Hello,

We sell replacement parts for pickup engines and need an automatic tensioner for the ribbed accessory belt: a sprung arm whose idler pulley runs on the belt's flat back. We expect to sell 100,000 a year. It is a mid-priced part.

It bolts to the engine's front with three M8 bolts on a 105 mm circle. Seen from the front, the second hole lies 76.5° and the third 160.5° anticlockwise from the first. The belt route puts the pulley's centre 116 mm from the centre of that circle. With the belt off it lies 31° clockwise from the first hole, and the belt lifts it clockwise. The belt is up to 28.5 mm wide, and its middle runs 7 mm behind the mounting face.

With the belt off, everything must fit in 240 x 120 mm seen from the front. It may stand 35 mm in front of the mounting face and 35 mm behind it, where the engine is open between the bolts and round the pulley. Keep it under 1.4 kg.

We need at least 25° of arm travel. At mid-travel the spring alone should press the pulley on the belt with 250 N or more, as evenly over the travel as you can manage. Friction should damp belt flutter with 20 to 40% of the spring's torque. The belt can load the pulley with 450 N and runs at up to 40 m/s. It must track without walking off.

The fitter works from the front with a 1/2 inch square drive and a 400 mm bar, held square to the arm. Full lift should take no more than 250 N, and he will sometimes lean that hard against the end of the travel. He should see when the belt is worn out, and be able to change a worn pulley alone.

Expect -40 to 120 °C, salt water and grit, for 150,000 km.

We machine, weld, press and mould ourselves. Outside firms forge, cast, extrude, sinter, wind springs, mould rubber, plate and paint, and we buy standard parts from stock.

Regards

**Design reasoning**

### What the arm has to carry

The pulley works at 116 mm from the pivot, so 250 N at mid-travel needs 29 N m from the spring. A 450 N belt peak gives 52 N m. The fitter's 250 N on a 400 mm bar gives 100 N m, and whatever the spring does not balance lands on an end stop. Friction must follow the spring's torque, because the damping is asked for as a share of it.

### Arm in front, pulley and spring behind

The belt's middle runs 7 mm behind the mounting face. An arm behind the pulley would start about 22 mm behind that face. With a 13 mm beam it would use up the 35 mm allowed before there is any running gap, and the pulley would hide the drive socket. So the arm goes in front, with the pulley and the spring's cup both behind it.

The arm's front stands 30.5 mm ahead of the mounting face, and the cup reaches 28.5 mm behind it. This also brings the belt's plane close behind the rear pivot bushing. The price is twist in the arm: the belt pulls about 31 mm behind the beam's middle, so 450 N gives 14 N m.

### A coil that fits the cup

A torsion spring round the pivot shares the cup with the post. I use 7.14 mm chrome-silicon wire, 52 mm mean diameter and 4.75 turns. The rate is E d⁴/(64 D n) = 206,000 x 2,599/(64 x 52 x 4.75) = 33.9 N m per radian, or 0.59 N m per degree.

Wound up by 41° at assembly, it gives 24 N m on the free stop, 33 at mid-travel and 42 at full lift. The bending stress at 42 N m is 1,310 MPa, curvature included.

A softer spring would press more evenly. One more turn of this wire adds 7.4 mm, however, and puts the cup 35.9 mm behind the mounting face, which is too deep. With 7 mm wire it would still reach 35 mm and leave no margin, so the uneven push is a question for you.

### Damping that grows with the spring

One choice is a friction disc clamped under the end plate. To give 10 N m at 27 mm mean radius and a coefficient of 0.25, it needs 1,500 N of constant thrust on the plate's fastening. Its friction would be 41% of the spring's torque at rest and 24% at full lift.

The coil offers something better. It is wound so that lifting the arm opens it. A quarter turn back from its front end it pushes outward with torque over radius: 33 N m/0.026 m = 1,270 N at mid-travel and 1,615 N at full lift. A shoe takes that push and presses a lining on a 66 mm bore in the housing. The share of friction then stays nearly constant, and the shoe moves outward as the lining wears.

The wire's end clamps the shoe's heel against a step in the arm, so the damper has no backlash. The shoe is sintered steel, because only 2 mm of thickness is left between coil and lining. The lining is PTFE-filled PA6, moulded onto the shoe and into three dovetails.

### Keeping the pivot square

The coil's front end lies opposite the pulley, so spring and belt push the arm the same way. At mid-travel the two bushings share 1,270 + 285 N and bear on the same side of the 34 mm journal. With the end elsewhere, the arm could lean across its play.

The bushings are PTFE-filled PA6 and slit, so that swelling closes the slit and not the bore. They have 0.22 mm of play over a 26 mm span.

The coil is wound at its fitted length and gives no end thrust. A bought wave spring therefore holds the arm forward with 150 N against a thrust washer of the same PA6 and a steel end plate. The post's end is staked over the plate, and a cast key stops the plate from turning.

### Two castings

Housing and arm are die cast in A380. A welded steel housing would need post, friction ring, ears and stops joined and held true to each other. At 100,000 a year one die makes them together, and only pads, journal and friction bore are milled. Everything draws along the pivot axis, with 1.5° of draft on outer walls and 3° in pockets.

The arm's beam is 13 mm thick, with eleven pockets 8.5 mm deep. Its boss carries the square socket in front and the bearing stub behind, on one axis. The socket tapers from 13.1 to 12.8 mm for the 12.7 mm drive.

A tooth on the hub runs between two stops on the flange and gives 30° of travel. The lift stop is scooped out for the top bolt's head. A pointer over the tooth passes a raised mark, and points at it over the last 11.5° before the free stop: that is the sign of a worn belt.

### A pulley at 10,000 rpm

A 60 mm pulley would turn at 12,700 rpm at 40 m/s, more than I want from a bearing with rubbing seals. At 76 mm it turns at 10,000 rpm. It is drawn from 2 mm DC01 steel, with a flat face 31 mm wide for the 28.5 mm belt.

A sealed 6203 bearing is pressed in and staked at three places. With its usual rating of 9.5 kN, (9,500/450)³ gives 9,400 million turns, or over 15,000 hours at full speed and load.

One M10 flange bolt holds the bearing's inner ring and a pressed dust shield on the stub, with 16.5 mm of thread in the aluminium. Pulley and bearing are changed together. At the pivot, a rubber V-ring on the housing's lip seals against the arm's skirt.

### Order of assembly

The arm lies on its face. Rear bushing, damper, coil and wave spring drop in, then the housing with its seal goes on. The unit is turned over for front bushing, thrust washer and end plate.

The free wave spring is 5.5 mm longer than fitted, so it holds the tooth just above the stops. The arm is wound clockwise and pressed home, and the post is staked. The pulley with its bearing, the shield and the bolt follow. Last, the torque is recorded both ways.

### Check against the brief

- **Mounting:** met. The tapered holes are 9 mm at their narrowest, for M8 bolts.
- **Pulley position and belt width:** met, with 116 mm and a 31 mm flat face.
- **Room:** met. It is 215 x 103 mm seen from the front, 30.5 mm ahead of the mounting face and 28.5 mm behind.
- **Mass:** met, 1.2 kg.
- **Travel:** met, 30°.
- **Push at mid-travel:** met at nominal, 33 N m/0.116 m = 285 N against 250; the winder's tolerance and relaxation at 120 °C must together stay under 12%. Evenness is weak and stays open: it varies by 27% either way. Can your belt drive bear that?
- **Damping:** met by estimate, to be tested before release. With plain PA6 at a coefficient of about 0.25, the lining alone would give 32% and the pivot would bring the estimate to 43 to 55%. Lining, bushings and thrust washer are therefore of a PTFE-filled grade near 0.15, which gives 0.15/0.25 or three fifths of that: 26 to 33%. The share stays within 20 to 40% for coefficients from 0.12 to 0.18.
- **Belt load and speed:** met by calculation for the bearing, with 10,000 rpm against a usual limit of 12,000. Fatigue of the arm's ribs is still to be worked out. Above the spring's torque and friction, the lift stop takes the excess.
- **Tracking:** to be tested. Play allows 0.48° of tilt if the load reverses, more with a loose bushing, and the arm's twist may add 0.3°.
- **Fitter's effort:** met by estimate, 42 N m plus 33% friction = 56 N m, or 140 N on the bar.
- **Leaning on the stop:** met by calculation. The remaining 58 N m at 41 mm puts 1,400 N on 14 mm², or 100 MPa, and bending at the stop's root is estimated at 110 MPa, against a yield of 160. An arm that snaps back onto the free stop can still dent or break the tooth. From full lift it brings 33 N m x 0.52 rad = 17 J less friction, which the free stop's 17 mm² yielding at 160 MPa would need over 4 mm to absorb, and the top bolt's head leaves no room for a bigger tooth. This stays open: before the dies are cut, the free stop needs a buffer, or the hub a second, much bigger tooth and stop clear of the bolts. A printed sheet in each tensioner's box, not yet written, must also warn the fitter to ease the arm back with the bar and to replace the unit once it has snapped back. A test from full lift must show before release that no piece flies off.
- **Worn-belt sign:** met, as the pointer reaches the mark 3.5° below mid-travel.
- **Pulley change:** partly met. One bolt frees pulley and bearing, but its head faces the engine, so the tensioner has to come off first. Is that acceptable to you? Please answer before the dies are cut, as turning the bolt to the front would mean moving the drive socket off the pulley's axis.
- **Heat, salt, grit and 150,000 km:** not yet met, and still to be tested, above all wear and creep of the PA6, ageing of the seal and fatigue of the coil. NBR, in the V-ring and usually in the bearing's seals, is good for only about 100 °C: both must change to an HNBR that also stands -40 °C.
- **Price:** not costed; castings, coil and bought parts must be quoted first.

design.py (build123d, millimetres) builds the pieces and their assembly, and ends with product, the parts list, where each made piece names the folder of its shop programs. Its other words: bodies: what moves as one, the first standing still; joins: how the copies of a body hold; joints: a tree, each at 0 in the pose drawn; stops: copies that meet at the end of a range; springs: their two ends; order: each copy with the way it comes from, and how far; show: about six seconds of the product at work; stands: false if it is held, hung or bolted down; mounted: what a wall, door or bench holds; set: formed after fitting; part_of: the larger machine; yearly: how many are made in a year; spec: the ratings, loads, sizes and flows of such a product.

FILE: design.py
"""Automatic belt tensioner.

Every piece is drawn about the pivot axis or the pulley axis, with -z toward the
engine and +x along the arm. z = 0 is the arm's front face, except on bushing,
wave spring, bearing and bolt. Angles run anticlockwise from the arm, as seen from the front.
"""
from itertools import pairwise
from math import acos, copysign, cos, degrees, radians, sin, tan

from build123d import *


DRAFT = 1.5  # outer walls of the castings
CORE_DRAFT = 3  # pockets
LEAST_DRAFT = 0.5  # faces that fit or drive
SLOPE = tan(radians(DRAFT))

# Arm
ARM_LENGTH = 116
HUB_R = 39
ARM_PARTING = -9
BEAM_BACK = -13
BEAM_TAPER = 14  # lower edge, tangent to the hub
SHOULDER_ANGLE = 46  # where the upper edge leaves the hub
KNEE_Y, NECK_X, NECK_Y, BLEND_R, NECK_FILLET = 15, 108, 13, 5, 2.5
RECESS_R, RECESS_FLOOR, RECESS_EDGE = 34.5, -8, 1.5
WEB_BACK = -11.5
SKIRT_BORE_R, SKIRT_END = 36.3, -17
SLEEVE_R, SLEEVE_BORE, SLEEVE_END = 21, 37, -34
BOSS_SIDE, BOSS_TIP, BOSS_CORNER, BOSS_START, BOSS_BACK = 18, 20, 8.5, 103.5, -27
GUARD_R, GUARD_BACK = 17.2, -29.5  # rim that covers the bearing's front seal
SOCKET, SOCKET_DEPTH, SOCKET_CORNER = 13.1, 16.5, 1.2  # takes a 1/2 inch square drive, ISO 1174
SOCKET_RING_R, PANEL_DEPTH = 10.5, 0.2
PANEL_AT, PANEL_LENGTH, PANEL_WIDTH = (45.5, -22), 14, 5  # bullet-shaped, beside the hub
RELIEF_FLOOR = -26  # the socket's core runs on with more draft
FLUTE_Y, FLUTE_R, FLUTE_END = 6.2, 3.2, -7  # cores in the boss's inner face
POCKET_DEPTH, POCKET_CORNER, POCKET_RIM = 8.5, 1, 0.4
POCKETS = [  # centres of the corners
    [(49, 5.5), (52, 2.5), (55.5, 2.5), (67, 10), (55, 10.5)],
    [(70, 4.5), (83, 5), (83.5, 6), (78, 9)],
    [(88.5, 9.5), (92.5, 6), (99, 6.5), (98.5, 9.5)],
    [(61, -2), (65.5, -5.5), (71.5, -1)],
    [(73, -8), (95, -4), (96, -2.5), (91.5, 0.5), (86, 0)],
    [(44.5, -10.5), (45, -12.5), (57.5, -10), (59.5, -8), (53.5, -4.5)],
    [(59.5, -15.5), (67, -20.5), (75.5, -18), (69, -14)],
    [(78, -12.5), (83.5, -16.5), (95, -13.5), (95.5, -11.5), (94, -10)],
    [(49, -21), (52, -24.5), (58, -23), (59, -21.5), (53.5, -18)],
]
BACK_POCKETS = [(42, -8, 20, 4), (43.2, -38.5, 16.5, 5.6)]  # radius, start, arc, width
POINTER_ANGLE, POINTER_R, POINTER_WIDTH = 139.5, 45, 11
GUSSET_SPREAD, GUSSET_FACE = 36, -7.5  # pointer and gusset pass in front of the top bolt's head
TOOTH_FROM, TOOTH_TO = 134.5, 145.5
TOOTH_R, TOOTH_BEVEL, TOOTH_ROOT = 43.7, 1.7, 0.5  # clears hexagon and flange of a DIN 6921 M8 bolt in the top ear

# Housing
FLANGE_R = 43.5
LAND_FACE, FLANGE_FACE, HOUSING_PARTING, FLANGE_BACK, PAD_FACE = -18, -19, -26.5, -27.5, -30.5
LAND_FROM, LAND_TO = 69, 158  # the raised part of the flange, which carries the stops
BOLT_CIRCLE_R, EAR_R, RIGHT_WEB_R = 52.5, 9.8, 8.3
RIGHT_EAR, TOP_EAR, LEFT_EAR = 31, 107.5, 191.5
FLANGE_WAIST_R, PAD_R = 49, 9.3
LOCATING_HOLE, TOP_HOLE, SLOT_WIDTH, SLOT_LENGTH, SLOT_ANGLE, HOLE_RIM = 9.7, 11.2, 9.7, 11.2, 21, 0.4  # for M8 bolts
CUP_R, CUP_EDGE = 37.3, -50
CUP_BACK_R, CUP_WALL = 26.5, 5.2
DRUM_R, DRUM_FRONT, DRUM_BACK, DRUM_LEAD = 33, -12, -22.6, 0.5  # friction bore
CHAMBER_R, CHAMBER_CORNER = 32.5, 3.3
LIP_R = 35.8
GROOVE_R, GROOVE_FLOOR = 39.8, -21
RIB_ANGLES, RIB_R, RIB_WIDTH, RIB_END = (141.5, 170.5), 42.6, 9.4, -49
FLANGE_POCKETS, FLANGE_POCKET_DEPTH = [(43, 50, 39, 6.5)], 4.5  # radius, start, arc, width
GROOVE_POCKETS, GROOVE_POCKET_DEPTH = [(37.8, 101, 104, 2.8), (37.8, 16, 20, 2.8)], 3.8
STOP_TOP, STOP_R = -12, 44.5
LIFT_STOP_FROM, LIFT_STOP_TO, BOLT_ROOM_R = 93, 104.5, 10
FREE_STOP_R, FREE_STOP_TO, FREE_STOP_FOOT = 46.3, 154, 160
MARK_R, MARK_FROM, MARK_WIDTH, MARK_HEIGHT = 46.7, 128, 2, 1.2  # belt length mark
JOURNAL_D, JOURNAL_LEAD, POST_FOOT_R = 34, 0.35, 21
SPIGOT_D = 25
POST_HOLE_R, POST_NECK = 5.7, -11
POST_CORE_R, FOOT_CORE_R = 13, 17
HEAD_R, HEAD_FACE, CROWN_R, CROWN_FACE = 14, -3, 11.5, -2.5
STOP_LAP = degrees((ARM_PARTING - LAND_FACE) * SLOPE / STOP_R)  # what the draft takes off tooth and stop
TRAVEL = TOOTH_FROM - LIFT_STOP_TO

# End plate and thrust washer
PLATE_R, PLATE_FACE, PLATE_T = 31.3, -4, 2.5
PLATE_BACK = PLATE_FACE - PLATE_T
PLATE_HOLE = SPIGOT_D + 0.3
KEY_ANGLES, KEY_WIDTH, KEY_R = (160, 106), 5.6, 14.1  # a key cast on the post stands in the first
ROUND_NOTCH_ANGLE, ROUND_NOTCH_D = 67.5, 9.5
SQUARE_NOTCH_ANGLE, SQUARE_NOTCH_WIDTH, SQUARE_NOTCH_DEPTH, NOTCH_CORNER = -22, 11, 4.5, 1.5
WASHER_R = 32.5

# Bushings, wave spring and seal
BUSH_LENGTH, BUSH_FLANGE_R, BUSH_FLANGE_T = 9.5, 21, 1.25
BUSH_PLAY, BUSH_SLIT, BUSH_LAND, BUSH_LEAD = 0.22, 2.4, 8, 0.3
BUSH_KEY_WIDTH, BUSH_KEY_DEPTH = 3, 1.8
BUSH_FLAT_R = BUSH_FLANGE_R - 0.8  # the gate's flat
WAVE_BORE, WAVE_D, WAVE_FREE, WAVE_FITTED = 35, 42, 11, 5.5  # holds the arm on its thrust washer, as the coil is wound at its fitted pitch
POST_SHOULDER = SLEEVE_END - BUSH_FLANGE_T - WAVE_FITTED
SEAL_R, SEAL_FOOT_R, SEAL_ROOT, SEAL_LIP = 38.2, 36.8, -18.4, 0.6
SEAL_STRETCH, SEAL_SQUEEZE = 0.7, 0.5  # on the housing's lip and against the arm's skirt

# Spring, of 9/32 inch wire: about 24 N m on the free stop, 33 at mid-travel, 42 at full lift
WIRE, COIL_R, PITCH, TURNS, WIND_UP = 7.14, 26, 7.4, 4.75, 41
FRONT_END = 180  # spring and belt push the pivot the same way, so both bushings bear on one side and share the load
REAR_END = (FRONT_END - 360 * TURNS) % 360
COIL_OUTER_R = COIL_R + WIRE / 2
CUP_FLOOR = WEB_BACK - WIRE - PITCH * TURNS
CUP_BACK = CUP_FLOOR - CUP_WALL
STEP_ARC, STEP_HEIGHT = 20, 6.5  # the steps that take the spring's torque
REST_ANGLES, REST_WIDTH = (150, 255), 3  # seat each end coil
CRADLE_ARC, CRADLE_HEIGHT = 40, 8  # backs the rear coil

# Damper: the wire's end clamps the shoe's heel against the arm's step, and a quarter turn back the coil presses the band on the bore
SHOE_FROM, BAND_TO, HEEL_TO = FRONT_END - 135, FRONT_END - 40, FRONT_END + 10
SHOE_R, SHOE_FACE, SHOE_BACK, BAND_FACE = 31.6, -11.7, -22, -12.7
LINK_INNER_R, LINK_R = 30.1, 32.2  # from band to heel, clear of the opening coil
HEEL_INNER_R, HEEL_BACK, SHELF_ARC, SHELF_BACK = 22.5, -18.4, 25, -13.5
LUG_R, LUG_FACE, LUG_PLAY = 29.5, -8.5, 0.5  # stands in a window of the arm's web
DOVETAILS, DOVETAIL_WIDTH, DOVETAIL_DEPTH = (SHOE_FROM + 10, SHOE_FROM + 47, SHOE_FROM + 84), 3.6, 0.5

# Pulley, on a 6203 bearing
PULLEY_R, PULLEY_FACE, PULLEY_BACK, PULLEY_T = 38, -17.5, -53, 2
FOLD_R, FOLD_INNER_R, DISH_ANGLE, DISH_R, DISH_FLOOR, MOUTH_R = 4.5, 29.5, 10, 4, -28.5, 3.5
BEARING_BORE, BEARING_D, BEARING_WIDTH, BEARING_FACE = 17, 40, 12, -31
BEARING_BACK = BEARING_FACE - BEARING_WIDTH
INNER_RING_R, OUTER_RING_R = 12.2, 17.5
SEAT_D, SEAT_STOCK, SEAT_CORNER, SEAT_LIP_R = BEARING_D - 0.03, 0.2, 1.2, 17.3  # N7 seat
STAKE_ANGLES, STAKE_ARC, STAKE_R, STAKE_DENT_R, STAKE_T = (90, 210, 330), 12, 19, 21.1, 0.6
STUB_D, STUB_END, STUB_SHOULDER_R = BEARING_BORE - 0.01, BEARING_BACK + 0.5, 12  # g6 seat
SHIELD_T, SHIELD_HOLE, SHIELD_R, SHIELD_STEP, SHIELD_SKIRT = 1.5, 10.5, 25.5, 2.8, 4.5
BOLT_D, BOLT_PITCH, BOLT_LENGTH, BOLT_HEX, BOLT_FLANGE_D, BOLT_HEAD = 10, 1.5, 20, 15, 22.3, 9.2


def polar(r, angle):
    return r * cos(radians(angle)), r * sin(radians(angle))


def level(z, angle=0):
    return Plane.XY.offset(z).rotated((0, 0, angle))


def radial(angle):
    return Plane.XZ.rotated((0, 0, angle))


def flats(builder, z):
    """The faces that lie at one level."""
    return builder.faces().filter_by(Plane.XY).filter_by_position(Axis.Z, z - 0.001, z + 0.001)


def sector(r_in, r_out, start, end):
    """Part of a ring."""
    with BuildSketch(mode=Mode.PRIVATE) as ring:
        Circle(r_out)
        Circle(r_in, mode=Mode.SUBTRACT)
        Polygon((0, 0), *[polar(2 * r_out, start + (end - start) * k / 3) for k in range(4)], align=None, mode=Mode.INTERSECT)
    return ring.sketch


def arc_slots(slots):
    with BuildSketch(mode=Mode.PRIVATE) as plan:
        for r, start, arc, width in slots:
            SlotArc(Edge.make_circle(r, start_angle=start, end_angle=start + arc), width)
    return plan.sketch


def spring_seat(z, way, end, step, inner_r, outer_r):
    """The step that a wire's end pushes on, and the rests under its end coil; way is 1 on the cup's floor, -1 on the arm's web."""
    with BuildPart(mode=Mode.PRIVATE) as seat:
        with BuildSketch(level(z, step - way * STEP_ARC / 2)):
            add(sector(inner_r, outer_r, -STEP_ARC / 2, STEP_ARC / 2))
        extrude(amount=way * STEP_HEIGHT, taper=LEAST_DRAFT)
        for angle in REST_ANGLES:
            with BuildSketch(level(z, end + way * angle)), Locations((inner_r, 0)):
                RectangleRounded(COIL_R + 2.5 - inner_r, REST_WIDTH, 0.8, align=(Align.MIN, Align.CENTER))
            extrude(amount=way * (PITCH * angle / 360 - 0.05), taper=CORE_DRAFT)
    return seat.part


def bush_notches():
    """Room for the bushings' keys, at both ends of the pivot bore."""
    with BuildPart(mode=Mode.PRIVATE) as notches:
        for z, way in ((RECESS_FLOOR, -1), (SLEEVE_END, 1)):
            with BuildSketch(level(z - way * 0.5)), Locations((BUSH_FLANGE_R + 0.3, 0)):
                Rectangle(5, BUSH_KEY_WIDTH + 0.6, align=(Align.MAX, Align.CENTER))
            extrude(amount=way * (BUSH_KEY_DEPTH + 0.8), taper=CORE_DRAFT)
    return notches.part


def lug_window():
    """Places the damper on the arm, and shows that it is there until the thrust washer covers it."""
    with BuildPart(mode=Mode.PRIVATE) as window:
        with BuildSketch(level(WEB_BACK)):
            add(sector(HEEL_INNER_R - LUG_PLAY, LUG_R + LUG_PLAY, FRONT_END - degrees(LUG_PLAY / COIL_R), HEEL_TO))
        extrude(amount=RECESS_FLOOR - WEB_BACK, taper=-CORE_DRAFT)
    return window.part


def arm_outline(z):
    """Hub, beam and boss, as wide as the draft makes them at z."""
    heel, shoulder = polar(HUB_R, BEAM_TAPER - 90), polar(HUB_R, SHOULDER_ANGLE)
    toe = (NECK_X, heel[1] + (NECK_X - heel[0]) * tan(radians(BEAM_TAPER)))
    knee = (shoulder[0] + (shoulder[1] - KNEE_Y) * tan(radians(SHOULDER_ANGLE)), KNEE_Y)
    boss = [(ARM_LENGTH, -BOSS_SIDE), (ARM_LENGTH + BOSS_TIP, 0), (ARM_LENGTH, BOSS_SIDE)]
    with BuildSketch(mode=Mode.PRIVATE) as plan:
        with BuildLine():
            CenterArc((0, 0), HUB_R, SHOULDER_ANGLE, 270 + BEAM_TAPER - SHOULDER_ANGLE)
            FilletPolyline(heel, toe, *boss, (NECK_X, NECK_Y), knee, shoulder, radius=[BLEND_R, *[BOSS_CORNER] * 3, BLEND_R, BLEND_R])
        make_face()
        offset(amount=-z * SLOPE)
    return plan.sketch


BOSS_STEP = Plane((BOSS_START, 0, ARM_PARTING), z_dir=(cos(radians(CORE_DRAFT)), 0, sin(radians(CORE_DRAFT))))


def make_arm():
    rim_r = HUB_R - ARM_PARTING * SLOPE
    with BuildPart() as arm:
        # Boss with its guard and bearing stub
        with BuildSketch(level(BOSS_BACK)):
            add(arm_outline(BOSS_BACK))
        extrude(amount=ARM_PARTING - BOSS_BACK, taper=DRAFT)
        with BuildSketch(level(BOSS_BACK)), Locations((ARM_LENGTH, 0)):
            Circle(GUARD_R)
        extrude(amount=GUARD_BACK - BOSS_BACK, taper=CORE_DRAFT)
        with Locations((ARM_LENGTH, 0, GUARD_BACK)):
            Cylinder(STUB_SHOULDER_R, GUARD_BACK - BEARING_FACE, align=(Align.CENTER, Align.CENTER, Align.MAX))
            Cylinder(STUB_D / 2, GUARD_BACK - STUB_END, align=(Align.CENTER, Align.CENTER, Align.MAX))
        chamfer(arm.edges().sort_by(Axis.Z)[0], 0.5)
        split(bisect_by=BOSS_STEP)

        # Hub and beam, drafted both ways from the parting
        with BuildSketch(level(ARM_PARTING)) as parting:
            add(arm_outline(ARM_PARTING))
        extrude(amount=-ARM_PARTING, taper=DRAFT)
        fillet(arm.faces().sort_by(Axis.Z)[-1].edges(), 0.8)
        extrude(parting.sketch, amount=BEAM_BACK - ARM_PARTING, taper=DRAFT)
        fillet(flats(arm, BEAM_BACK).edges().filter_by(Axis.Y), NECK_FILLET)

        # Skirt with the tooth that runs between the stops, hollow for the spring, and pivot sleeve
        with BuildSketch(level(ARM_PARTING)) as skirt:
            Circle(rim_r)
            add(sector(HUB_R - 1, TOOTH_R, TOOTH_FROM, TOOTH_TO))
            fillet([skirt.vertices().sort_by_distance((*polar(rim_r, a), 0))[0] for a in (TOOTH_FROM, TOOTH_TO)], TOOTH_ROOT)
            fillet(skirt.vertices().sort_by_distance((*polar(TOOTH_R, TOOTH_FROM), 0))[0], 1)
        extrude(amount=SKIRT_END - ARM_PARTING, taper=DRAFT)
        with BuildSketch(Plane.XZ):
            Polygon((TOOTH_R - TOOTH_BEVEL, SKIRT_END), (TOOTH_R, SKIRT_END), (TOOTH_R, SKIRT_END + TOOTH_BEVEL), align=None)
        revolve(mode=Mode.SUBTRACT)
        with BuildSketch(level(SKIRT_END)):
            Circle(SKIRT_BORE_R + 0.2)
        extrude(amount=WEB_BACK - SKIRT_END, taper=DRAFT, mode=Mode.SUBTRACT)
        with BuildSketch(level(WEB_BACK)):
            Circle(SLEEVE_R)
        extrude(amount=SLEEVE_END - WEB_BACK, taper=1)
        fillet(flats(arm, WEB_BACK).edges(), 0.7)

        # Seat for the spring and the damper's heel
        add(spring_seat(WEB_BACK, -1, FRONT_END, HEEL_TO, SLEEVE_R - 1, LINK_R))
        add(lug_window(), mode=Mode.SUBTRACT)

        # Pointer on its gusset
        with BuildSketch(radial(POINTER_ANGLE)):
            Polygon((HUB_R - 3, ARM_PARTING), (POINTER_R, ARM_PARTING), (HUB_R - 1, -0.3), (HUB_R - 3, -0.3), align=None)
        blank = extrude(amount=POINTER_WIDTH, both=True, mode=Mode.PRIVATE)
        with BuildSketch(level(ARM_PARTING, POINTER_ANGLE)):
            Rectangle(3 * HUB_R, POINTER_WIDTH)
        add(blank & extrude(amount=-ARM_PARTING, taper=CORE_DRAFT, mode=Mode.PRIVATE))
        with BuildSketch(level(ARM_PARTING, POINTER_ANGLE)):
            Polygon(polar(HUB_R, -GUSSET_SPREAD), (POINTER_R, -POINTER_WIDTH / 2), (POINTER_R, POINTER_WIDTH / 2), polar(HUB_R, GUSSET_SPREAD), align=None)
        extrude(amount=GUSSET_FACE - ARM_PARTING, taper=DRAFT)

        # Recess for the end plate, and pivot bore
        with BuildSketch(Plane.XZ) as recess:
            Polygon((0, 0), (0, RECESS_FLOOR), (RECESS_R - 0.4, RECESS_FLOOR), (RECESS_R, -RECESS_EDGE), (RECESS_R + RECESS_EDGE, 0), align=None)
            fillet(recess.vertices().filter_by_position(Axis.X, WASHER_R, RECESS_R), 1.2)
        revolve(mode=Mode.SUBTRACT)
        Hole(SLEEVE_BORE / 2)
        add(bush_notches(), mode=Mode.SUBTRACT)

        # Lattice
        with BuildSketch():
            for corners in POCKETS:
                Polygon(*corners, align=None)
            offset(amount=POCKET_CORNER)
        extrude(amount=-POCKET_DEPTH, taper=CORE_DRAFT, mode=Mode.SUBTRACT)
        fillet(arm.edges(Select.LAST).filter_by_position(Axis.Z, -0.001, 0.001), POCKET_RIM)
        fillet(flats(arm, -POCKET_DEPTH).edges(), 0.5)
        with BuildSketch(level(BEAM_BACK)):
            add(arc_slots(BACK_POCKETS))
        extrude(amount=POCKET_DEPTH, taper=CORE_DRAFT, mode=Mode.SUBTRACT)
        fillet(flats(arm, BEAM_BACK + POCKET_DEPTH).edges(), 1)
        with BuildSketch(level(BEARING_FACE)), Locations((BOSS_START, FLUTE_Y), (BOSS_START, -FLUTE_Y)):
            Circle(FLUTE_R)
        extrude(amount=FLUTE_END - BEARING_FACE, taper=2, mode=Mode.SUBTRACT)
        fillet(flats(arm, FLUTE_END).edges(), 1.5)

        # Sunk panels round the socket and beside the hub
        with BuildSketch():
            with Locations((ARM_LENGTH, 0)):
                Circle(SOCKET_RING_R)
            with Locations(Location(PANEL_AT, BEAM_TAPER)):
                Ellipse(PANEL_LENGTH, PANEL_WIDTH / 2)
                Rectangle(PANEL_LENGTH, PANEL_WIDTH, align=(Align.MIN, Align.CENTER), mode=Mode.SUBTRACT)
        extrude(amount=-PANEL_DEPTH, mode=Mode.SUBTRACT)

        # Drive socket, and the thread for the pulley bolt
        with BuildSketch(), Locations((ARM_LENGTH, 0)):
            RectangleRounded(SOCKET, SOCKET, SOCKET_CORNER, rotation=45)
        extrude(amount=-SOCKET_DEPTH, taper=LEAST_DRAFT, mode=Mode.SUBTRACT)
        with BuildSketch(level(-SOCKET_DEPTH)), Locations((ARM_LENGTH, 0)):
            RectangleRounded(SOCKET - 0.6, SOCKET - 0.6, 1.5, rotation=45)
        extrude(amount=RELIEF_FLOOR + SOCKET_DEPTH, taper=CORE_DRAFT, mode=Mode.SUBTRACT)
        fillet(flats(arm, RELIEF_FLOOR).edges(), 0.5)
        with Locations((ARM_LENGTH, 0, 0)):
            Hole(BOLT_D / 2)
    return arm.part


def tangent(a, r_a, b, r_b):
    """Ends of the outer tangent of two circles that follow each other anticlockwise."""
    way = Vector(b) - Vector(a)
    out = way.normalized().rotate(Axis.Z, -degrees(acos((r_a - r_b) / way.length)))
    return Vector(a) + out * r_a, Vector(b) + out * r_b


EARS = [polar(BOLT_CIRCLE_R, a) for a in (RIGHT_EAR, TOP_EAR, LEFT_EAR)]

def make_housing():
    right, top, left = EARS
    waist, hub = polar(FLANGE_WAIST_R, LAND_FROM), (0, 0)
    with BuildPart() as housing:
        # Flange: a ring with three ears, a raised land for the stops, and pads for the bolts
        with BuildSketch(level(HOUSING_PARTING)) as outline:
            Polygon(*tangent(hub, FLANGE_R, right, RIGHT_WEB_R), *tangent(right, RIGHT_WEB_R, waist, 0), tangent(waist, 0, top, EAR_R)[1],
                    *tangent(top, EAR_R, left, EAR_R), *tangent(left, EAR_R, hub, FLANGE_R), align=None)
            Circle(FLANGE_R)
            with Locations(*EARS):
                Circle(EAR_R)
            fillet([v for v in outline.vertices() if abs((Vector(v) - right).length - EAR_R) < 0.01 and v.X < right[0] + EAR_R - 0.01], 4)
        extrude(amount=LAND_FACE - HOUSING_PARTING, taper=DRAFT)
        fillet(housing.faces().sort_by(Axis.Z)[-1].edges(), 0.8)
        with BuildSketch(level(FLANGE_FACE)):
            add(sector(1, 2 * BOLT_CIRCLE_R, LAND_TO, LAND_FROM + 360))
            with Locations(right, left):
                Circle(EAR_R - 0.4, mode=Mode.SUBTRACT)
        extrude(amount=LAND_FACE - FLANGE_FACE, mode=Mode.SUBTRACT)
        extrude(outline.sketch, amount=FLANGE_BACK - HOUSING_PARTING, taper=CORE_DRAFT)
        with BuildSketch(level(FLANGE_BACK)), Locations(*EARS):
            Circle(PAD_R)
        extrude(amount=PAD_FACE - FLANGE_BACK, taper=CORE_DRAFT)
        with BuildSketch(level(FLANGE_BACK)):
            add(arc_slots(FLANGE_POCKETS))
        extrude(amount=FLANGE_POCKET_DEPTH, taper=CORE_DRAFT, mode=Mode.SUBTRACT)
        fillet(flats(housing, FLANGE_BACK + FLANGE_POCKET_DEPTH).edges(), 1.5)

        # Stop at full lift, scooped out for the top bolt's head
        with BuildSketch(level(LAND_FACE)):
            add(sector(GROOVE_R - 1, STOP_R, LIFT_STOP_FROM, LIFT_STOP_TO + STOP_LAP))
            with Locations(top):
                Circle(BOLT_ROOM_R, mode=Mode.SUBTRACT)
        extrude(amount=STOP_TOP - LAND_FACE, taper=DRAFT)

        # Stop with the belt off, and the belt length mark
        face, lean = TOOTH_TO - STOP_LAP, degrees((STOP_TOP - FLANGE_FACE) * SLOPE / STOP_R)
        with BuildSketch(level(FLANGE_FACE)):
            Polygon(polar(GROOVE_R - 1, face), polar(FREE_STOP_R + 2, face), polar(FREE_STOP_R + 3, FREE_STOP_FOOT), polar(GROOVE_R - 1, FREE_STOP_FOOT), align=None)
        with BuildSketch(level(STOP_TOP)):
            Polygon(polar(GROOVE_R - 1, face + lean), polar(FREE_STOP_R, face + lean), polar(FREE_STOP_R, FREE_STOP_TO), polar(GROOVE_R - 1, FREE_STOP_TO + 2), align=None)
        loft(ruled=True)
        with BuildSketch(level(LAND_FACE)):
            add(sector(MARK_R - MARK_WIDTH / 2, MARK_R + MARK_WIDTH / 2, MARK_FROM, TOOTH_TO + 1))
        extrude(amount=MARK_HEIGHT, taper=3 * CORE_DRAFT)

        # Cup with its two ribs
        root_r = CUP_R + (FLANGE_BACK - CUP_EDGE) * SLOPE
        with BuildSketch(Plane.XZ) as cup:
            Polygon((0, CUP_BACK), (CUP_BACK_R, CUP_BACK), (CUP_R, CUP_EDGE), (root_r, FLANGE_BACK), (root_r + 1.2, FLANGE_BACK),
                    (root_r + 1.2, HOUSING_PARTING), (0, HOUSING_PARTING), align=None)
            fillet(cup.vertices().filter_by_position(Axis.X, CUP_BACK_R, CUP_R), 2)
            fillet(cup.vertices().sort_by_distance((root_r, FLANGE_BACK))[0], 1)
        revolve()
        for angle in RIB_ANGLES:
            with BuildSketch(level(FLANGE_BACK)), PolarLocations(RIB_R - RIB_WIDTH / 2, 1, angle):
                RectangleRounded(RIB_WIDTH, RIB_WIDTH, 2)
            extrude(amount=RIB_END - FLANGE_BACK, taper=DRAFT)

        # Groove for the seal, and the lip that carries the friction bore into the arm's skirt
        with BuildSketch(level(GROOVE_FLOOR)):
            Circle(GROOVE_R)
        extrude(amount=ARM_PARTING - GROOVE_FLOOR, taper=-DRAFT, mode=Mode.SUBTRACT)
        with BuildSketch(level(GROOVE_FLOOR)):
            Circle(LIP_R)
        extrude(amount=DRUM_FRONT - GROOVE_FLOOR, taper=DRAFT)
        fillet(flats(housing, GROOVE_FLOOR).edges(), 0.5)
        with BuildSketch(level(GROOVE_FLOOR)):
            add(arc_slots(GROOVE_POCKETS))
        extrude(amount=-GROOVE_POCKET_DEPTH, taper=CORE_DRAFT, mode=Mode.SUBTRACT)
        fillet(flats(housing, GROOVE_FLOOR - GROOVE_POCKET_DEPTH).edges(), 0.8)

        # Spring chamber round the post
        floor_r, foot_r = CHAMBER_R + (CUP_FLOOR - DRUM_BACK) * SLOPE, POST_FOOT_R + (POST_SHOULDER - CUP_FLOOR) * SLOPE
        with BuildSketch(Plane.XZ) as chamber:
            Polygon((0, DRUM_FRONT), (0, POST_SHOULDER), (POST_FOOT_R, POST_SHOULDER), (foot_r, CUP_FLOOR), (floor_r - CHAMBER_CORNER, CUP_FLOOR),
                    (floor_r, CUP_FLOOR + CHAMBER_CORNER), (CHAMBER_R, DRUM_BACK), (DRUM_R, DRUM_BACK), (DRUM_R, DRUM_FRONT - 2 * DRUM_LEAD),
                    (DRUM_R + DRUM_LEAD, DRUM_FRONT), align=None)
            fillet(chamber.vertices().filter_by_position(Axis.X, COIL_R, floor_r + 0.01), 3)
            fillet(chamber.vertices().sort_by_distance((foot_r, CUP_FLOOR))[0], 3)
        revolve(mode=Mode.SUBTRACT)

        # Seat for the spring, and the cradle that its coil bears on a quarter turn from the end
        add(spring_seat(CUP_FLOOR, 1, REAR_END, REAR_END, POST_FOOT_R - 1, CHAMBER_R))
        with BuildSketch(level(CUP_FLOOR, REAR_END + 90)):
            add(sector(COIL_OUTER_R - WIRE / 2 * SLOPE, CHAMBER_R, -CRADLE_ARC / 2, CRADLE_ARC / 2))
        extrude(amount=CRADLE_HEIGHT, taper=DRAFT)

        # Post, with the key that is cast on its shoulder, and its head staked over the end plate
        with BuildSketch(Plane.XZ):
            Polygon((0, POST_SHOULDER), (JOURNAL_D / 2, POST_SHOULDER), (JOURNAL_D / 2, PLATE_BACK - 3 * JOURNAL_LEAD), (JOURNAL_D / 2 - JOURNAL_LEAD, PLATE_BACK),
                    (SPIGOT_D / 2, PLATE_BACK), (SPIGOT_D / 2, PLATE_FACE), (HEAD_R, PLATE_FACE), (HEAD_R, HEAD_FACE), (CROWN_R + 0.3, HEAD_FACE),
                    (CROWN_R, CROWN_FACE), (0, CROWN_FACE), align=None)
        revolve()
        add(post_key())
        with BuildSketch(Plane.XZ) as core:
            Polygon((0, CROWN_FACE), (0, CUP_BACK), (FOOT_CORE_R, CUP_BACK), (FOOT_CORE_R - 0.4, POST_SHOULDER - 5), (POST_CORE_R, POST_SHOULDER - 2),
                    (POST_CORE_R - 1, POST_NECK - 1), (POST_HOLE_R - 0.3, POST_NECK), (POST_HOLE_R, CROWN_FACE), align=None)
            fillet(core.vertices().filter_by_position(Axis.Y, CUP_FLOOR, POST_NECK - 0.5), 2)
        revolve(mode=Mode.SUBTRACT)

        # Bolt holes: one locates, one is free, and the slot sets the angle
        with BuildSketch(level(LAND_FACE)):
            with Locations(left):
                Circle(LOCATING_HOLE / 2)
            with Locations(top):
                Circle(TOP_HOLE / 2)
            with Locations(right):
                SlotOverall(SLOT_LENGTH, SLOT_WIDTH, rotation=SLOT_ANGLE)
        extrude(amount=PAD_FACE - LAND_FACE, taper=DRAFT, mode=Mode.SUBTRACT)
        fillet(housing.edges(Select.LAST).filter_by_position(Axis.Z, LAND_FACE - 0.001, LAND_FACE + 0.001), HOLE_RIM)
    return housing.part


def key_notch(angle, r=KEY_R, width=KEY_WIDTH):
    with BuildSketch(mode=Mode.PRIVATE) as notch, PolarLocations(r - 1.5, 1, angle):
        SlotCenterToCenter(3, width)
    return notch.sketch


def post_key():
    """It stays inside the journal, so that arm and bushings pass over it."""
    with BuildPart(mode=Mode.PRIVATE) as key:
        with BuildSketch(level(PLATE_BACK)):
            add(key_notch(KEY_ANGLES[0], KEY_R - 0.3, KEY_WIDTH - 0.1))
        extrude(amount=HEAD_FACE - PLATE_BACK, taper=DRAFT)
    return key.part


def make_end_plate():
    with BuildPart() as plate:
        with BuildSketch(level(PLATE_BACK)):
            Circle(PLATE_R)
            Circle(PLATE_HOLE / 2, mode=Mode.SUBTRACT)
            for angle in KEY_ANGLES:
                add(key_notch(angle), mode=Mode.SUBTRACT)
            with PolarLocations(PLATE_R, 1, ROUND_NOTCH_ANGLE):
                Circle(ROUND_NOTCH_D / 2, mode=Mode.SUBTRACT)
            with PolarLocations(PLATE_R, 1, SQUARE_NOTCH_ANGLE):
                RectangleRounded(2 * SQUARE_NOTCH_DEPTH, SQUARE_NOTCH_WIDTH, NOTCH_CORNER, mode=Mode.SUBTRACT)
        extrude(amount=PLATE_T)
    return plate.part


def make_thrust_washer():
    with BuildPart() as washer:
        with BuildSketch(level(RECESS_FLOOR)):
            Circle(WASHER_R)
            Circle(BUSH_FLANGE_R + 0.3, mode=Mode.SUBTRACT)
        extrude(amount=PLATE_BACK - RECESS_FLOOR)
    return washer.part


def make_bushing():
    """Slit, so that it can swell and its even wall alone sets the play. The flange lies on z = 0."""
    bore_r, seat_r = (JOURNAL_D + BUSH_PLAY) / 2, SLEEVE_BORE / 2
    with BuildPart() as bushing:
        with BuildSketch(Plane.XZ):
            Polygon((bore_r, 0), (bore_r, -BUSH_LAND), (bore_r + BUSH_LEAD, -BUSH_LENGTH), (seat_r - BUSH_LEAD, -BUSH_LENGTH), (seat_r, -BUSH_LAND),
                    (seat_r, 0), (BUSH_FLANGE_R, 0), (BUSH_FLANGE_R, BUSH_FLANGE_T), (bore_r + BUSH_LEAD, BUSH_FLANGE_T), align=None)
        revolve()
        with BuildSketch(level(-BUSH_LENGTH)), Locations((-seat_r, 0)):
            Rectangle(BUSH_FLANGE_R, BUSH_SLIT)
        extrude(amount=BUSH_LENGTH + BUSH_FLANGE_T, taper=1, mode=Mode.SUBTRACT)
        with BuildSketch(), Locations((BUSH_FLANGE_R - 0.3, 0)):
            Rectangle(BUSH_FLANGE_R - seat_r + 0.2, BUSH_KEY_WIDTH, align=(Align.MAX, Align.CENTER))
        extrude(amount=-BUSH_KEY_DEPTH)

        # A flat on the flange's rim keeps the gate's vestige clear of the thrust washer
        with BuildSketch(), Locations((0, -BUSH_FLAT_R)):
            Rectangle(BUSH_FLANGE_R, BUSH_FLANGE_R, align=(Align.CENTER, Align.MAX))
        extrude(amount=BUSH_FLANGE_T, mode=Mode.SUBTRACT)
    return bushing.part


def make_wave_spring():
    with BuildPart() as spring:
        with BuildSketch():
            Circle(WAVE_D / 2)
            Circle(WAVE_BORE / 2, mode=Mode.SUBTRACT)
        extrude(amount=WAVE_FITTED)
    return spring.part


def make_dust_seal():
    """A V-ring, drawn as moulded: its foot is stretched over the housing's lip, and its own lip bears on the end of the arm's skirt."""
    bore_r, tip = LIP_R - SEAL_STRETCH, SKIRT_END + SEAL_SQUEEZE
    with BuildPart() as seal:
        with BuildSketch(Plane.XZ):
            Polygon((bore_r, GROOVE_FLOOR + 0.7), (bore_r + 0.7, GROOVE_FLOOR), (SEAL_FOOT_R, GROOVE_FLOOR), (SEAL_FOOT_R, SEAL_ROOT),
                    (SEAL_R, tip - SEAL_LIP), (SEAL_R - SEAL_LIP, tip), (bore_r, SEAL_ROOT - 0.4), align=None)
        revolve()
    return seal.part


def coil():
    return Helix(PITCH, PITCH * TURNS, COIL_R).moved(Location((0, 0, CUP_FLOOR + WIRE / 2), REAR_END))


def make_spring():
    """Wound right-hand with plain ends, so that the belt's load opens the coils against the damper."""
    path = coil()
    with BuildPart() as spring:
        with BuildSketch(radial(REAR_END)), Locations((COIL_R, CUP_FLOOR + WIRE / 2)):
            Circle(WIRE / 2)
        sweep(path=path, is_frenet=True)
    return spring.part


def make_shoe():
    """Takes the wire's end on its heel, and spreads the coil's push over the band."""
    with BuildPart() as shoe:
        with BuildSketch(level(SHOE_FACE)):
            add(sector(COIL_OUTER_R, SHOE_R, SHOE_FROM, BAND_TO + 5))
            add(sector(LINK_INNER_R, LINK_R, BAND_TO, HEEL_TO))
            for angle in DOVETAILS:
                with PolarLocations(SHOE_R - DOVETAIL_DEPTH, 1, angle):
                    Trapezoid(DOVETAIL_WIDTH, 2 * DOVETAIL_DEPTH, 60, rotation=-90, align=(Align.CENTER, Align.MIN), mode=Mode.SUBTRACT)
        extrude(amount=SHOE_BACK - SHOE_FACE)

        # Heel with its lug, and the shelf that lies between the front coil and the arm's web
        with BuildSketch(level(SHOE_FACE)):
            add(sector(HEEL_INNER_R, LINK_INNER_R, FRONT_END, HEEL_TO))
        extrude(amount=HEEL_BACK - SHOE_FACE)
        with BuildSketch(level(SHOE_FACE)):
            add(sector(HEEL_INNER_R, LUG_R, FRONT_END, HEEL_TO))
        extrude(amount=LUG_FACE - SHOE_FACE)
        with BuildSketch(level(SHOE_FACE)):
            add(sector(HEEL_INNER_R, COIL_OUTER_R, SHOE_FROM, SHOE_FROM + SHELF_ARC))
        extrude(amount=SHELF_BACK - SHOE_FACE)
    return shoe.part


def make_friction_band():
    """Moulded onto the shoe and into its dovetails."""
    outer_r = DRUM_R - 0.02
    with BuildPart() as band:
        with BuildSketch(radial(SHOE_FROM)):
            Polygon((SHOE_R - 1, BAND_FACE), (SHOE_R - 1, SHOE_BACK), (outer_r - (BAND_FACE - SHOE_BACK) * tan(radians(LEAST_DRAFT)), SHOE_BACK),
                    (outer_r, BAND_FACE), align=None)
        revolve(revolution_arc=BAND_TO - SHOE_FROM)
        add(make_shoe(), mode=Mode.SUBTRACT)
    return band.part


def pressing(corners, radii, thickness):
    """Half section of a drawn sheet, from the corners and radii of its front face, axis to rim."""
    ways = [(Vector(b) - Vector(a)).normalized() for a, b in pairwise(corners)]
    normals = [Vector(way.Y, -way.X) for way in (ways[0], *ways, ways[-1])]
    back = [Vector(p) + (a + b) * thickness / (1 + a.dot(b)) for p, (a, b) in zip(corners, pairwise(normals))]
    back_radii = [r + copysign(thickness, a.cross(b).Z) for r, (a, b) in zip(radii, pairwise(ways))]
    with BuildSketch(mode=Mode.PRIVATE) as section:
        with BuildLine():
            FilletPolyline(*corners, radius=radii)
            FilletPolyline(*back, radius=back_radii)
            Line(corners[0], back[0])
            Line(corners[-1], back[-1])
        make_face()
    return section.sketch


def pulley_section(start_r=SEAT_LIP_R, rim_end=PULLEY_BACK):
    seat_r, lip = SEAT_D / 2 - SEAT_STOCK, BEARING_BACK + SEAT_STOCK
    foot_r = FOLD_INNER_R - (PULLEY_FACE - DISH_FLOOR) * tan(radians(DISH_ANGLE))
    corners = [(start_r, lip), (seat_r, lip), (seat_r, DISH_FLOOR), (foot_r, DISH_FLOOR), (FOLD_INNER_R, PULLEY_FACE), (PULLEY_R, PULLEY_FACE), (PULLEY_R, rim_end)]
    return pressing(corners, [SEAT_CORNER, MOUTH_R, DISH_R, FOLD_R, FOLD_R], PULLEY_T)


def make_pulley(staked=True):
    with BuildPart() as pulley:
        with BuildSketch(Plane.XZ):
            add(pulley_section())
            with Locations((0, BEARING_BACK)):
                RectangleRounded(SEAT_D, 2 * BEARING_WIDTH, 0.2, align=(Align.CENTER, Align.MIN), mode=Mode.SUBTRACT)
        revolve()

        # The seat's mouth is staked over the bearing
        for angle in STAKE_ANGLES if staked else ():
            with BuildSketch(level(BEARING_FACE, angle)):
                add(sector(STAKE_R, STAKE_DENT_R, -STAKE_ARC / 2, STAKE_ARC / 2))
            lug = extrude(amount=STAKE_T)
            extrude(lug.faces().sort_by(Axis.Z)[-1], amount=DISH_FLOOR - BEARING_FACE, mode=Mode.SUBTRACT)
    return pulley.part


def shield_section(start_r=SHIELD_HOLE / 2, skirt=SHIELD_SKIRT):
    roof, skirt_r = BEARING_BACK - SHIELD_STEP, SHIELD_R - SHIELD_T
    corners = [(start_r, BEARING_BACK), (INNER_RING_R + 0.5, BEARING_BACK), (SEAT_LIP_R - 0.5, roof), (skirt_r, roof), (skirt_r, roof + skirt)]
    return pressing(corners, [2 * SHIELD_T, SHIELD_T, SHIELD_T], SHIELD_T)


def make_dust_shield():
    with BuildPart() as shield:
        with BuildSketch(Plane.XZ):
            add(shield_section())
        revolve()
    return shield.part


def make_inner_ring():
    with BuildPart() as ring:
        with BuildSketch():
            Circle(INNER_RING_R)
            Circle(BEARING_BORE / 2, mode=Mode.SUBTRACT)
        extrude(amount=BEARING_WIDTH)
    return ring.part


def make_outer_ring():
    """With its balls and its two seals."""
    with BuildPart() as ring:
        with BuildSketch():
            Circle(BEARING_D / 2)
            Circle(OUTER_RING_R, mode=Mode.SUBTRACT)
        extrude(amount=BEARING_WIDTH)
        chamfer(ring.edges().filter_by(GeomType.CIRCLE).group_by(SortBy.RADIUS)[-1], 0.5)
        with BuildSketch(level(0.4)):
            Circle(OUTER_RING_R)
            Circle(INNER_RING_R + 0.2, mode=Mode.SUBTRACT)
        extrude(amount=BEARING_WIDTH - 0.8)
    return ring.part


def make_bolt():
    """Hexagon flange bolt, DIN 6921."""
    with BuildPart() as bolt:
        with BuildSketch(Plane.XZ):
            Polygon((0, -BOLT_LENGTH), (BOLT_D / 2 - 0.6, -BOLT_LENGTH), (BOLT_D / 2, 0.6 - BOLT_LENGTH), (BOLT_D / 2, 0),
                    (BOLT_FLANGE_D / 2, 0), (BOLT_FLANGE_D / 2, 1.5), (BOLT_HEX / 2 - 0.5, 3), (0, 3), align=None)
        revolve()
        with BuildSketch():
            RegularPolygon(BOLT_HEX / 2, 6, major_radius=False)
        extrude(amount=BOLT_HEAD)
    return bolt.part


STAND = Location((0, 0, FLANGE_R), (90, 0, 0))
AXLE = STAND * Pos(ARM_LENGTH, 0, 0)


def spot(x, y, z):
    return list((STAND * Pos(x, y, z)).position)


if __name__ == "__main__":
    bushing = make_bushing()
    assembly = Compound(children=[
        STAND * make_housing(),  # Housing-1
        STAND * make_arm(),  # Arm-1
        STAND * make_spring(),  # Spring-1
        STAND * make_shoe(),  # Damper shoe-1
        STAND * make_friction_band(),  # Friction band-1
        STAND * Pos(Z=RECESS_FLOOR) * bushing,  # Bushing-1
        STAND * Pos(Z=SLEEVE_END) * Rot(X=180) * bushing,  # Bushing-2
        STAND * Pos(Z=POST_SHOULDER) * make_wave_spring(),  # Wave spring-1
        STAND * make_dust_seal(),  # Dust seal-1
        STAND * make_thrust_washer(),  # Thrust washer-1
        STAND * make_end_plate(),  # End plate-1
        AXLE * make_pulley(),  # Pulley-1
        AXLE * Pos(Z=BEARING_BACK) * make_inner_ring(),  # Bearing inner ring-1
        AXLE * Pos(Z=BEARING_BACK) * make_outer_ring(),  # Bearing outer ring-1
        AXLE * make_dust_shield(),  # Dust shield-1
        AXLE * Pos(Z=BEARING_BACK - SHIELD_T) * Rot(X=180) * make_bolt(),  # Pulley bolt-1
    ])

FRONT, REAR = [0, -1, 0], [0, 1, 0]
BEARING = "sealed ball bearing 6203-2RS C3"
product = {
    "name": "Automatic belt tensioner",
    "yearly": 100000,

    "pieces": {
        "Housing": {"folder": "housing", "material": "aluminium A380", "finish": "aluminium", "set": True},
        "Arm": {"folder": "arm", "material": "aluminium A380", "finish": "aluminium",
                "threads": [{"male": False, "d": BOLT_D, "pitch": BOLT_PITCH, "from": [ARM_LENGTH, 0, STUB_END], "to": [ARM_LENGTH, 0, RELIEF_FLOOR]}]},
        "Spring": {"folder": "spring", "material": "spring steel", "finish": "zinc steel"},  # chrome-silicon wire
        "Damper shoe": {"folder": "damper_shoe", "material": "sintered steel", "finish": "steel"},
        "Friction band": {"folder": "friction_band", "material": "PA6", "finish": "#8c8a55 plastic"},  # PTFE-filled grade
        "Bushing": {"folder": "bushing", "material": "PA6", "finish": "#8c8a55 plastic"},  # PTFE-filled grade
        "Thrust washer": {"folder": "thrust_washer", "material": "PA6", "finish": "#8c8a55 plastic"},  # PTFE-filled grade
        "Dust seal": {"folder": "dust_seal", "material": "rubber NBR", "finish": "black rubber"},
        "Wave spring": {"bought": f"crest-to-crest wave spring with flat ends, {WAVE_BORE} x {WAVE_D} x {WAVE_FREE} free, 150 N at {WAVE_FITTED}",
                        "material": "stainless steel", "finish": "steel", "grams": 7},
        "End plate": {"folder": "end_plate", "material": "steel DC01", "finish": "zinc steel"},
        "Pulley": {"folder": "pulley", "material": "steel DC01", "finish": "black paint", "set": True},  # electrocoated
        "Dust shield": {"folder": "dust_shield", "material": "steel DC01", "finish": "zinc steel"},
        "Bearing inner ring": {"bought": BEARING, "material": "steel", "finish": "steel", "grams": 20},
        "Bearing outer ring": {"bought": BEARING, "material": "steel", "finish": "steel", "grams": 45},
        "Pulley bolt": {"bought": "hexagon flange bolt DIN 6921 M10x20, class 10.9, with locking patch", "material": "steel", "finish": "zinc steel", "grams": 29,
                        "threads": [{"male": True, "d": BOLT_D, "pitch": BOLT_PITCH, "from": [0, 0, 0], "to": [0, 0, -BOLT_LENGTH]}]},
    },
    "bodies": {
        "housing": ["Housing-1"],
        "arm": ["Arm-1", "Bushing-1", "Bushing-2", "Damper shoe-1", "Friction band-1", "Bearing inner ring-1", "Dust shield-1", "Pulley bolt-1"],
        "pulley": ["Pulley-1", "Bearing outer ring-1"],
    },
    "joins": [["Housing-1", "End plate-1", "stake"], ["Dust seal-1", "Housing-1", "press"], ["Friction band-1", "Damper shoe-1", "overmould"],
              ["Bearing outer ring-1", "Pulley-1", "press"], ["Pulley-1", "Bearing outer ring-1", "stake"]],
    "joints": [
        {"name": "lift", "type": "hinge", "on": "housing", "moves": "arm", "at": spot(0, 0, ARM_PARTING), "axis": REAR, "range": [0, TRAVEL]},
        {"name": "run", "type": "hinge", "on": "arm", "moves": "pulley", "at": spot(ARM_LENGTH, 0, BEARING_FACE), "axis": REAR},
    ],
    "stops": [{"joint": "lift", "at": 0, "between": ["Arm-1", "Housing-1"]}, {"joint": "lift", "at": TRAVEL, "between": ["Arm-1", "Housing-1"]}],
    "springs": [{"copy": "Spring-1", "from": ["housing", spot(*coil() @ 0)], "to": ["arm", spot(*coil() @ 1)]},
                {"copy": "Wave spring-1", "from": ["housing", spot(0, 0, POST_SHOULDER)], "to": ["arm", spot(0, 0, POST_SHOULDER + WAVE_FITTED)]}],
    "order": [
        # The arm lies on its face, and each piece is dropped into it in plain view; bushings, wave spring and thrust washer are greased
        {"put": ["Arm-1"]},
        {"put": ["Bushing-2"], "from": REAR, "travel": 20},
        {"group": "damper", "steps": [{"put": ["Damper shoe-1"]}, {"put": ["Friction band-1"], "from": REAR, "travel": 15}]},
        {"put": ["@damper"], "from": REAR, "travel": 35},
        {"put": ["Spring-1"], "from": REAR, "travel": 40},
        {"put": ["Wave spring-1"], "from": REAR, "travel": 30},
        {"group": "housing", "steps": [{"put": ["Housing-1"]}, {"put": ["Dust seal-1"], "from": FRONT, "travel": 30}]},
        {"put": ["@housing"], "from": REAR, "travel": 60},
        # Turned over, the arm rides on the free wave spring with its tooth above the stops; it is wound clockwise and pressed home for staking
        {"put": ["Bushing-1"], "from": FRONT, "travel": 25},
        {"put": ["Thrust washer-1"], "from": FRONT, "travel": 20},
        {"put": ["End plate-1"], "from": FRONT, "travel": 20},
        {"group": "idler", "steps": [{"put": ["Pulley-1"]}, {"put": ["Bearing inner ring-1", "Bearing outer ring-1"], "from": FRONT, "travel": 35}]},
        {"put": ["@idler"], "from": REAR, "travel": 35},
        {"put": ["Dust shield-1"], "from": REAR, "travel": 20},
        {"put": ["Pulley bolt-1"], "from": REAR, "travel": 35},  # tightened to 40 N m
    ],
    "show": [
        {"move": {"lift": TRAVEL}, "seconds": 1.3},
        {"move": {"lift": TRAVEL / 2}, "seconds": 0.8},
        {"move": {"run": 720, "lift": TRAVEL / 2 + 3}, "seconds": 1.3, "steady": True},
        {"move": {"run": 1440, "lift": TRAVEL / 2 - 3}, "seconds": 1.3, "steady": True},
        {"move": {"run": 1800, "lift": 0}, "seconds": 1.3},
    ],
    "stands": False,
    "mounted": ["Housing-1"],
    "part_of": "engine belt drive",
    "spec": {
        "size": [215, 59, 103],
        "grams": 1200,
        "mates": [["Housing-1", f"PCD {2 * BOLT_CIRCLE_R:g}"]],  # three holes, unevenly spaced on that circle
        "loads": [{"on": "Pulley-1", "newtons": 450, "way": [0, 0, -1]}, {"joint": "lift", "newton_metres": 100}],  # the belt, and the fitter's bar
    },
}
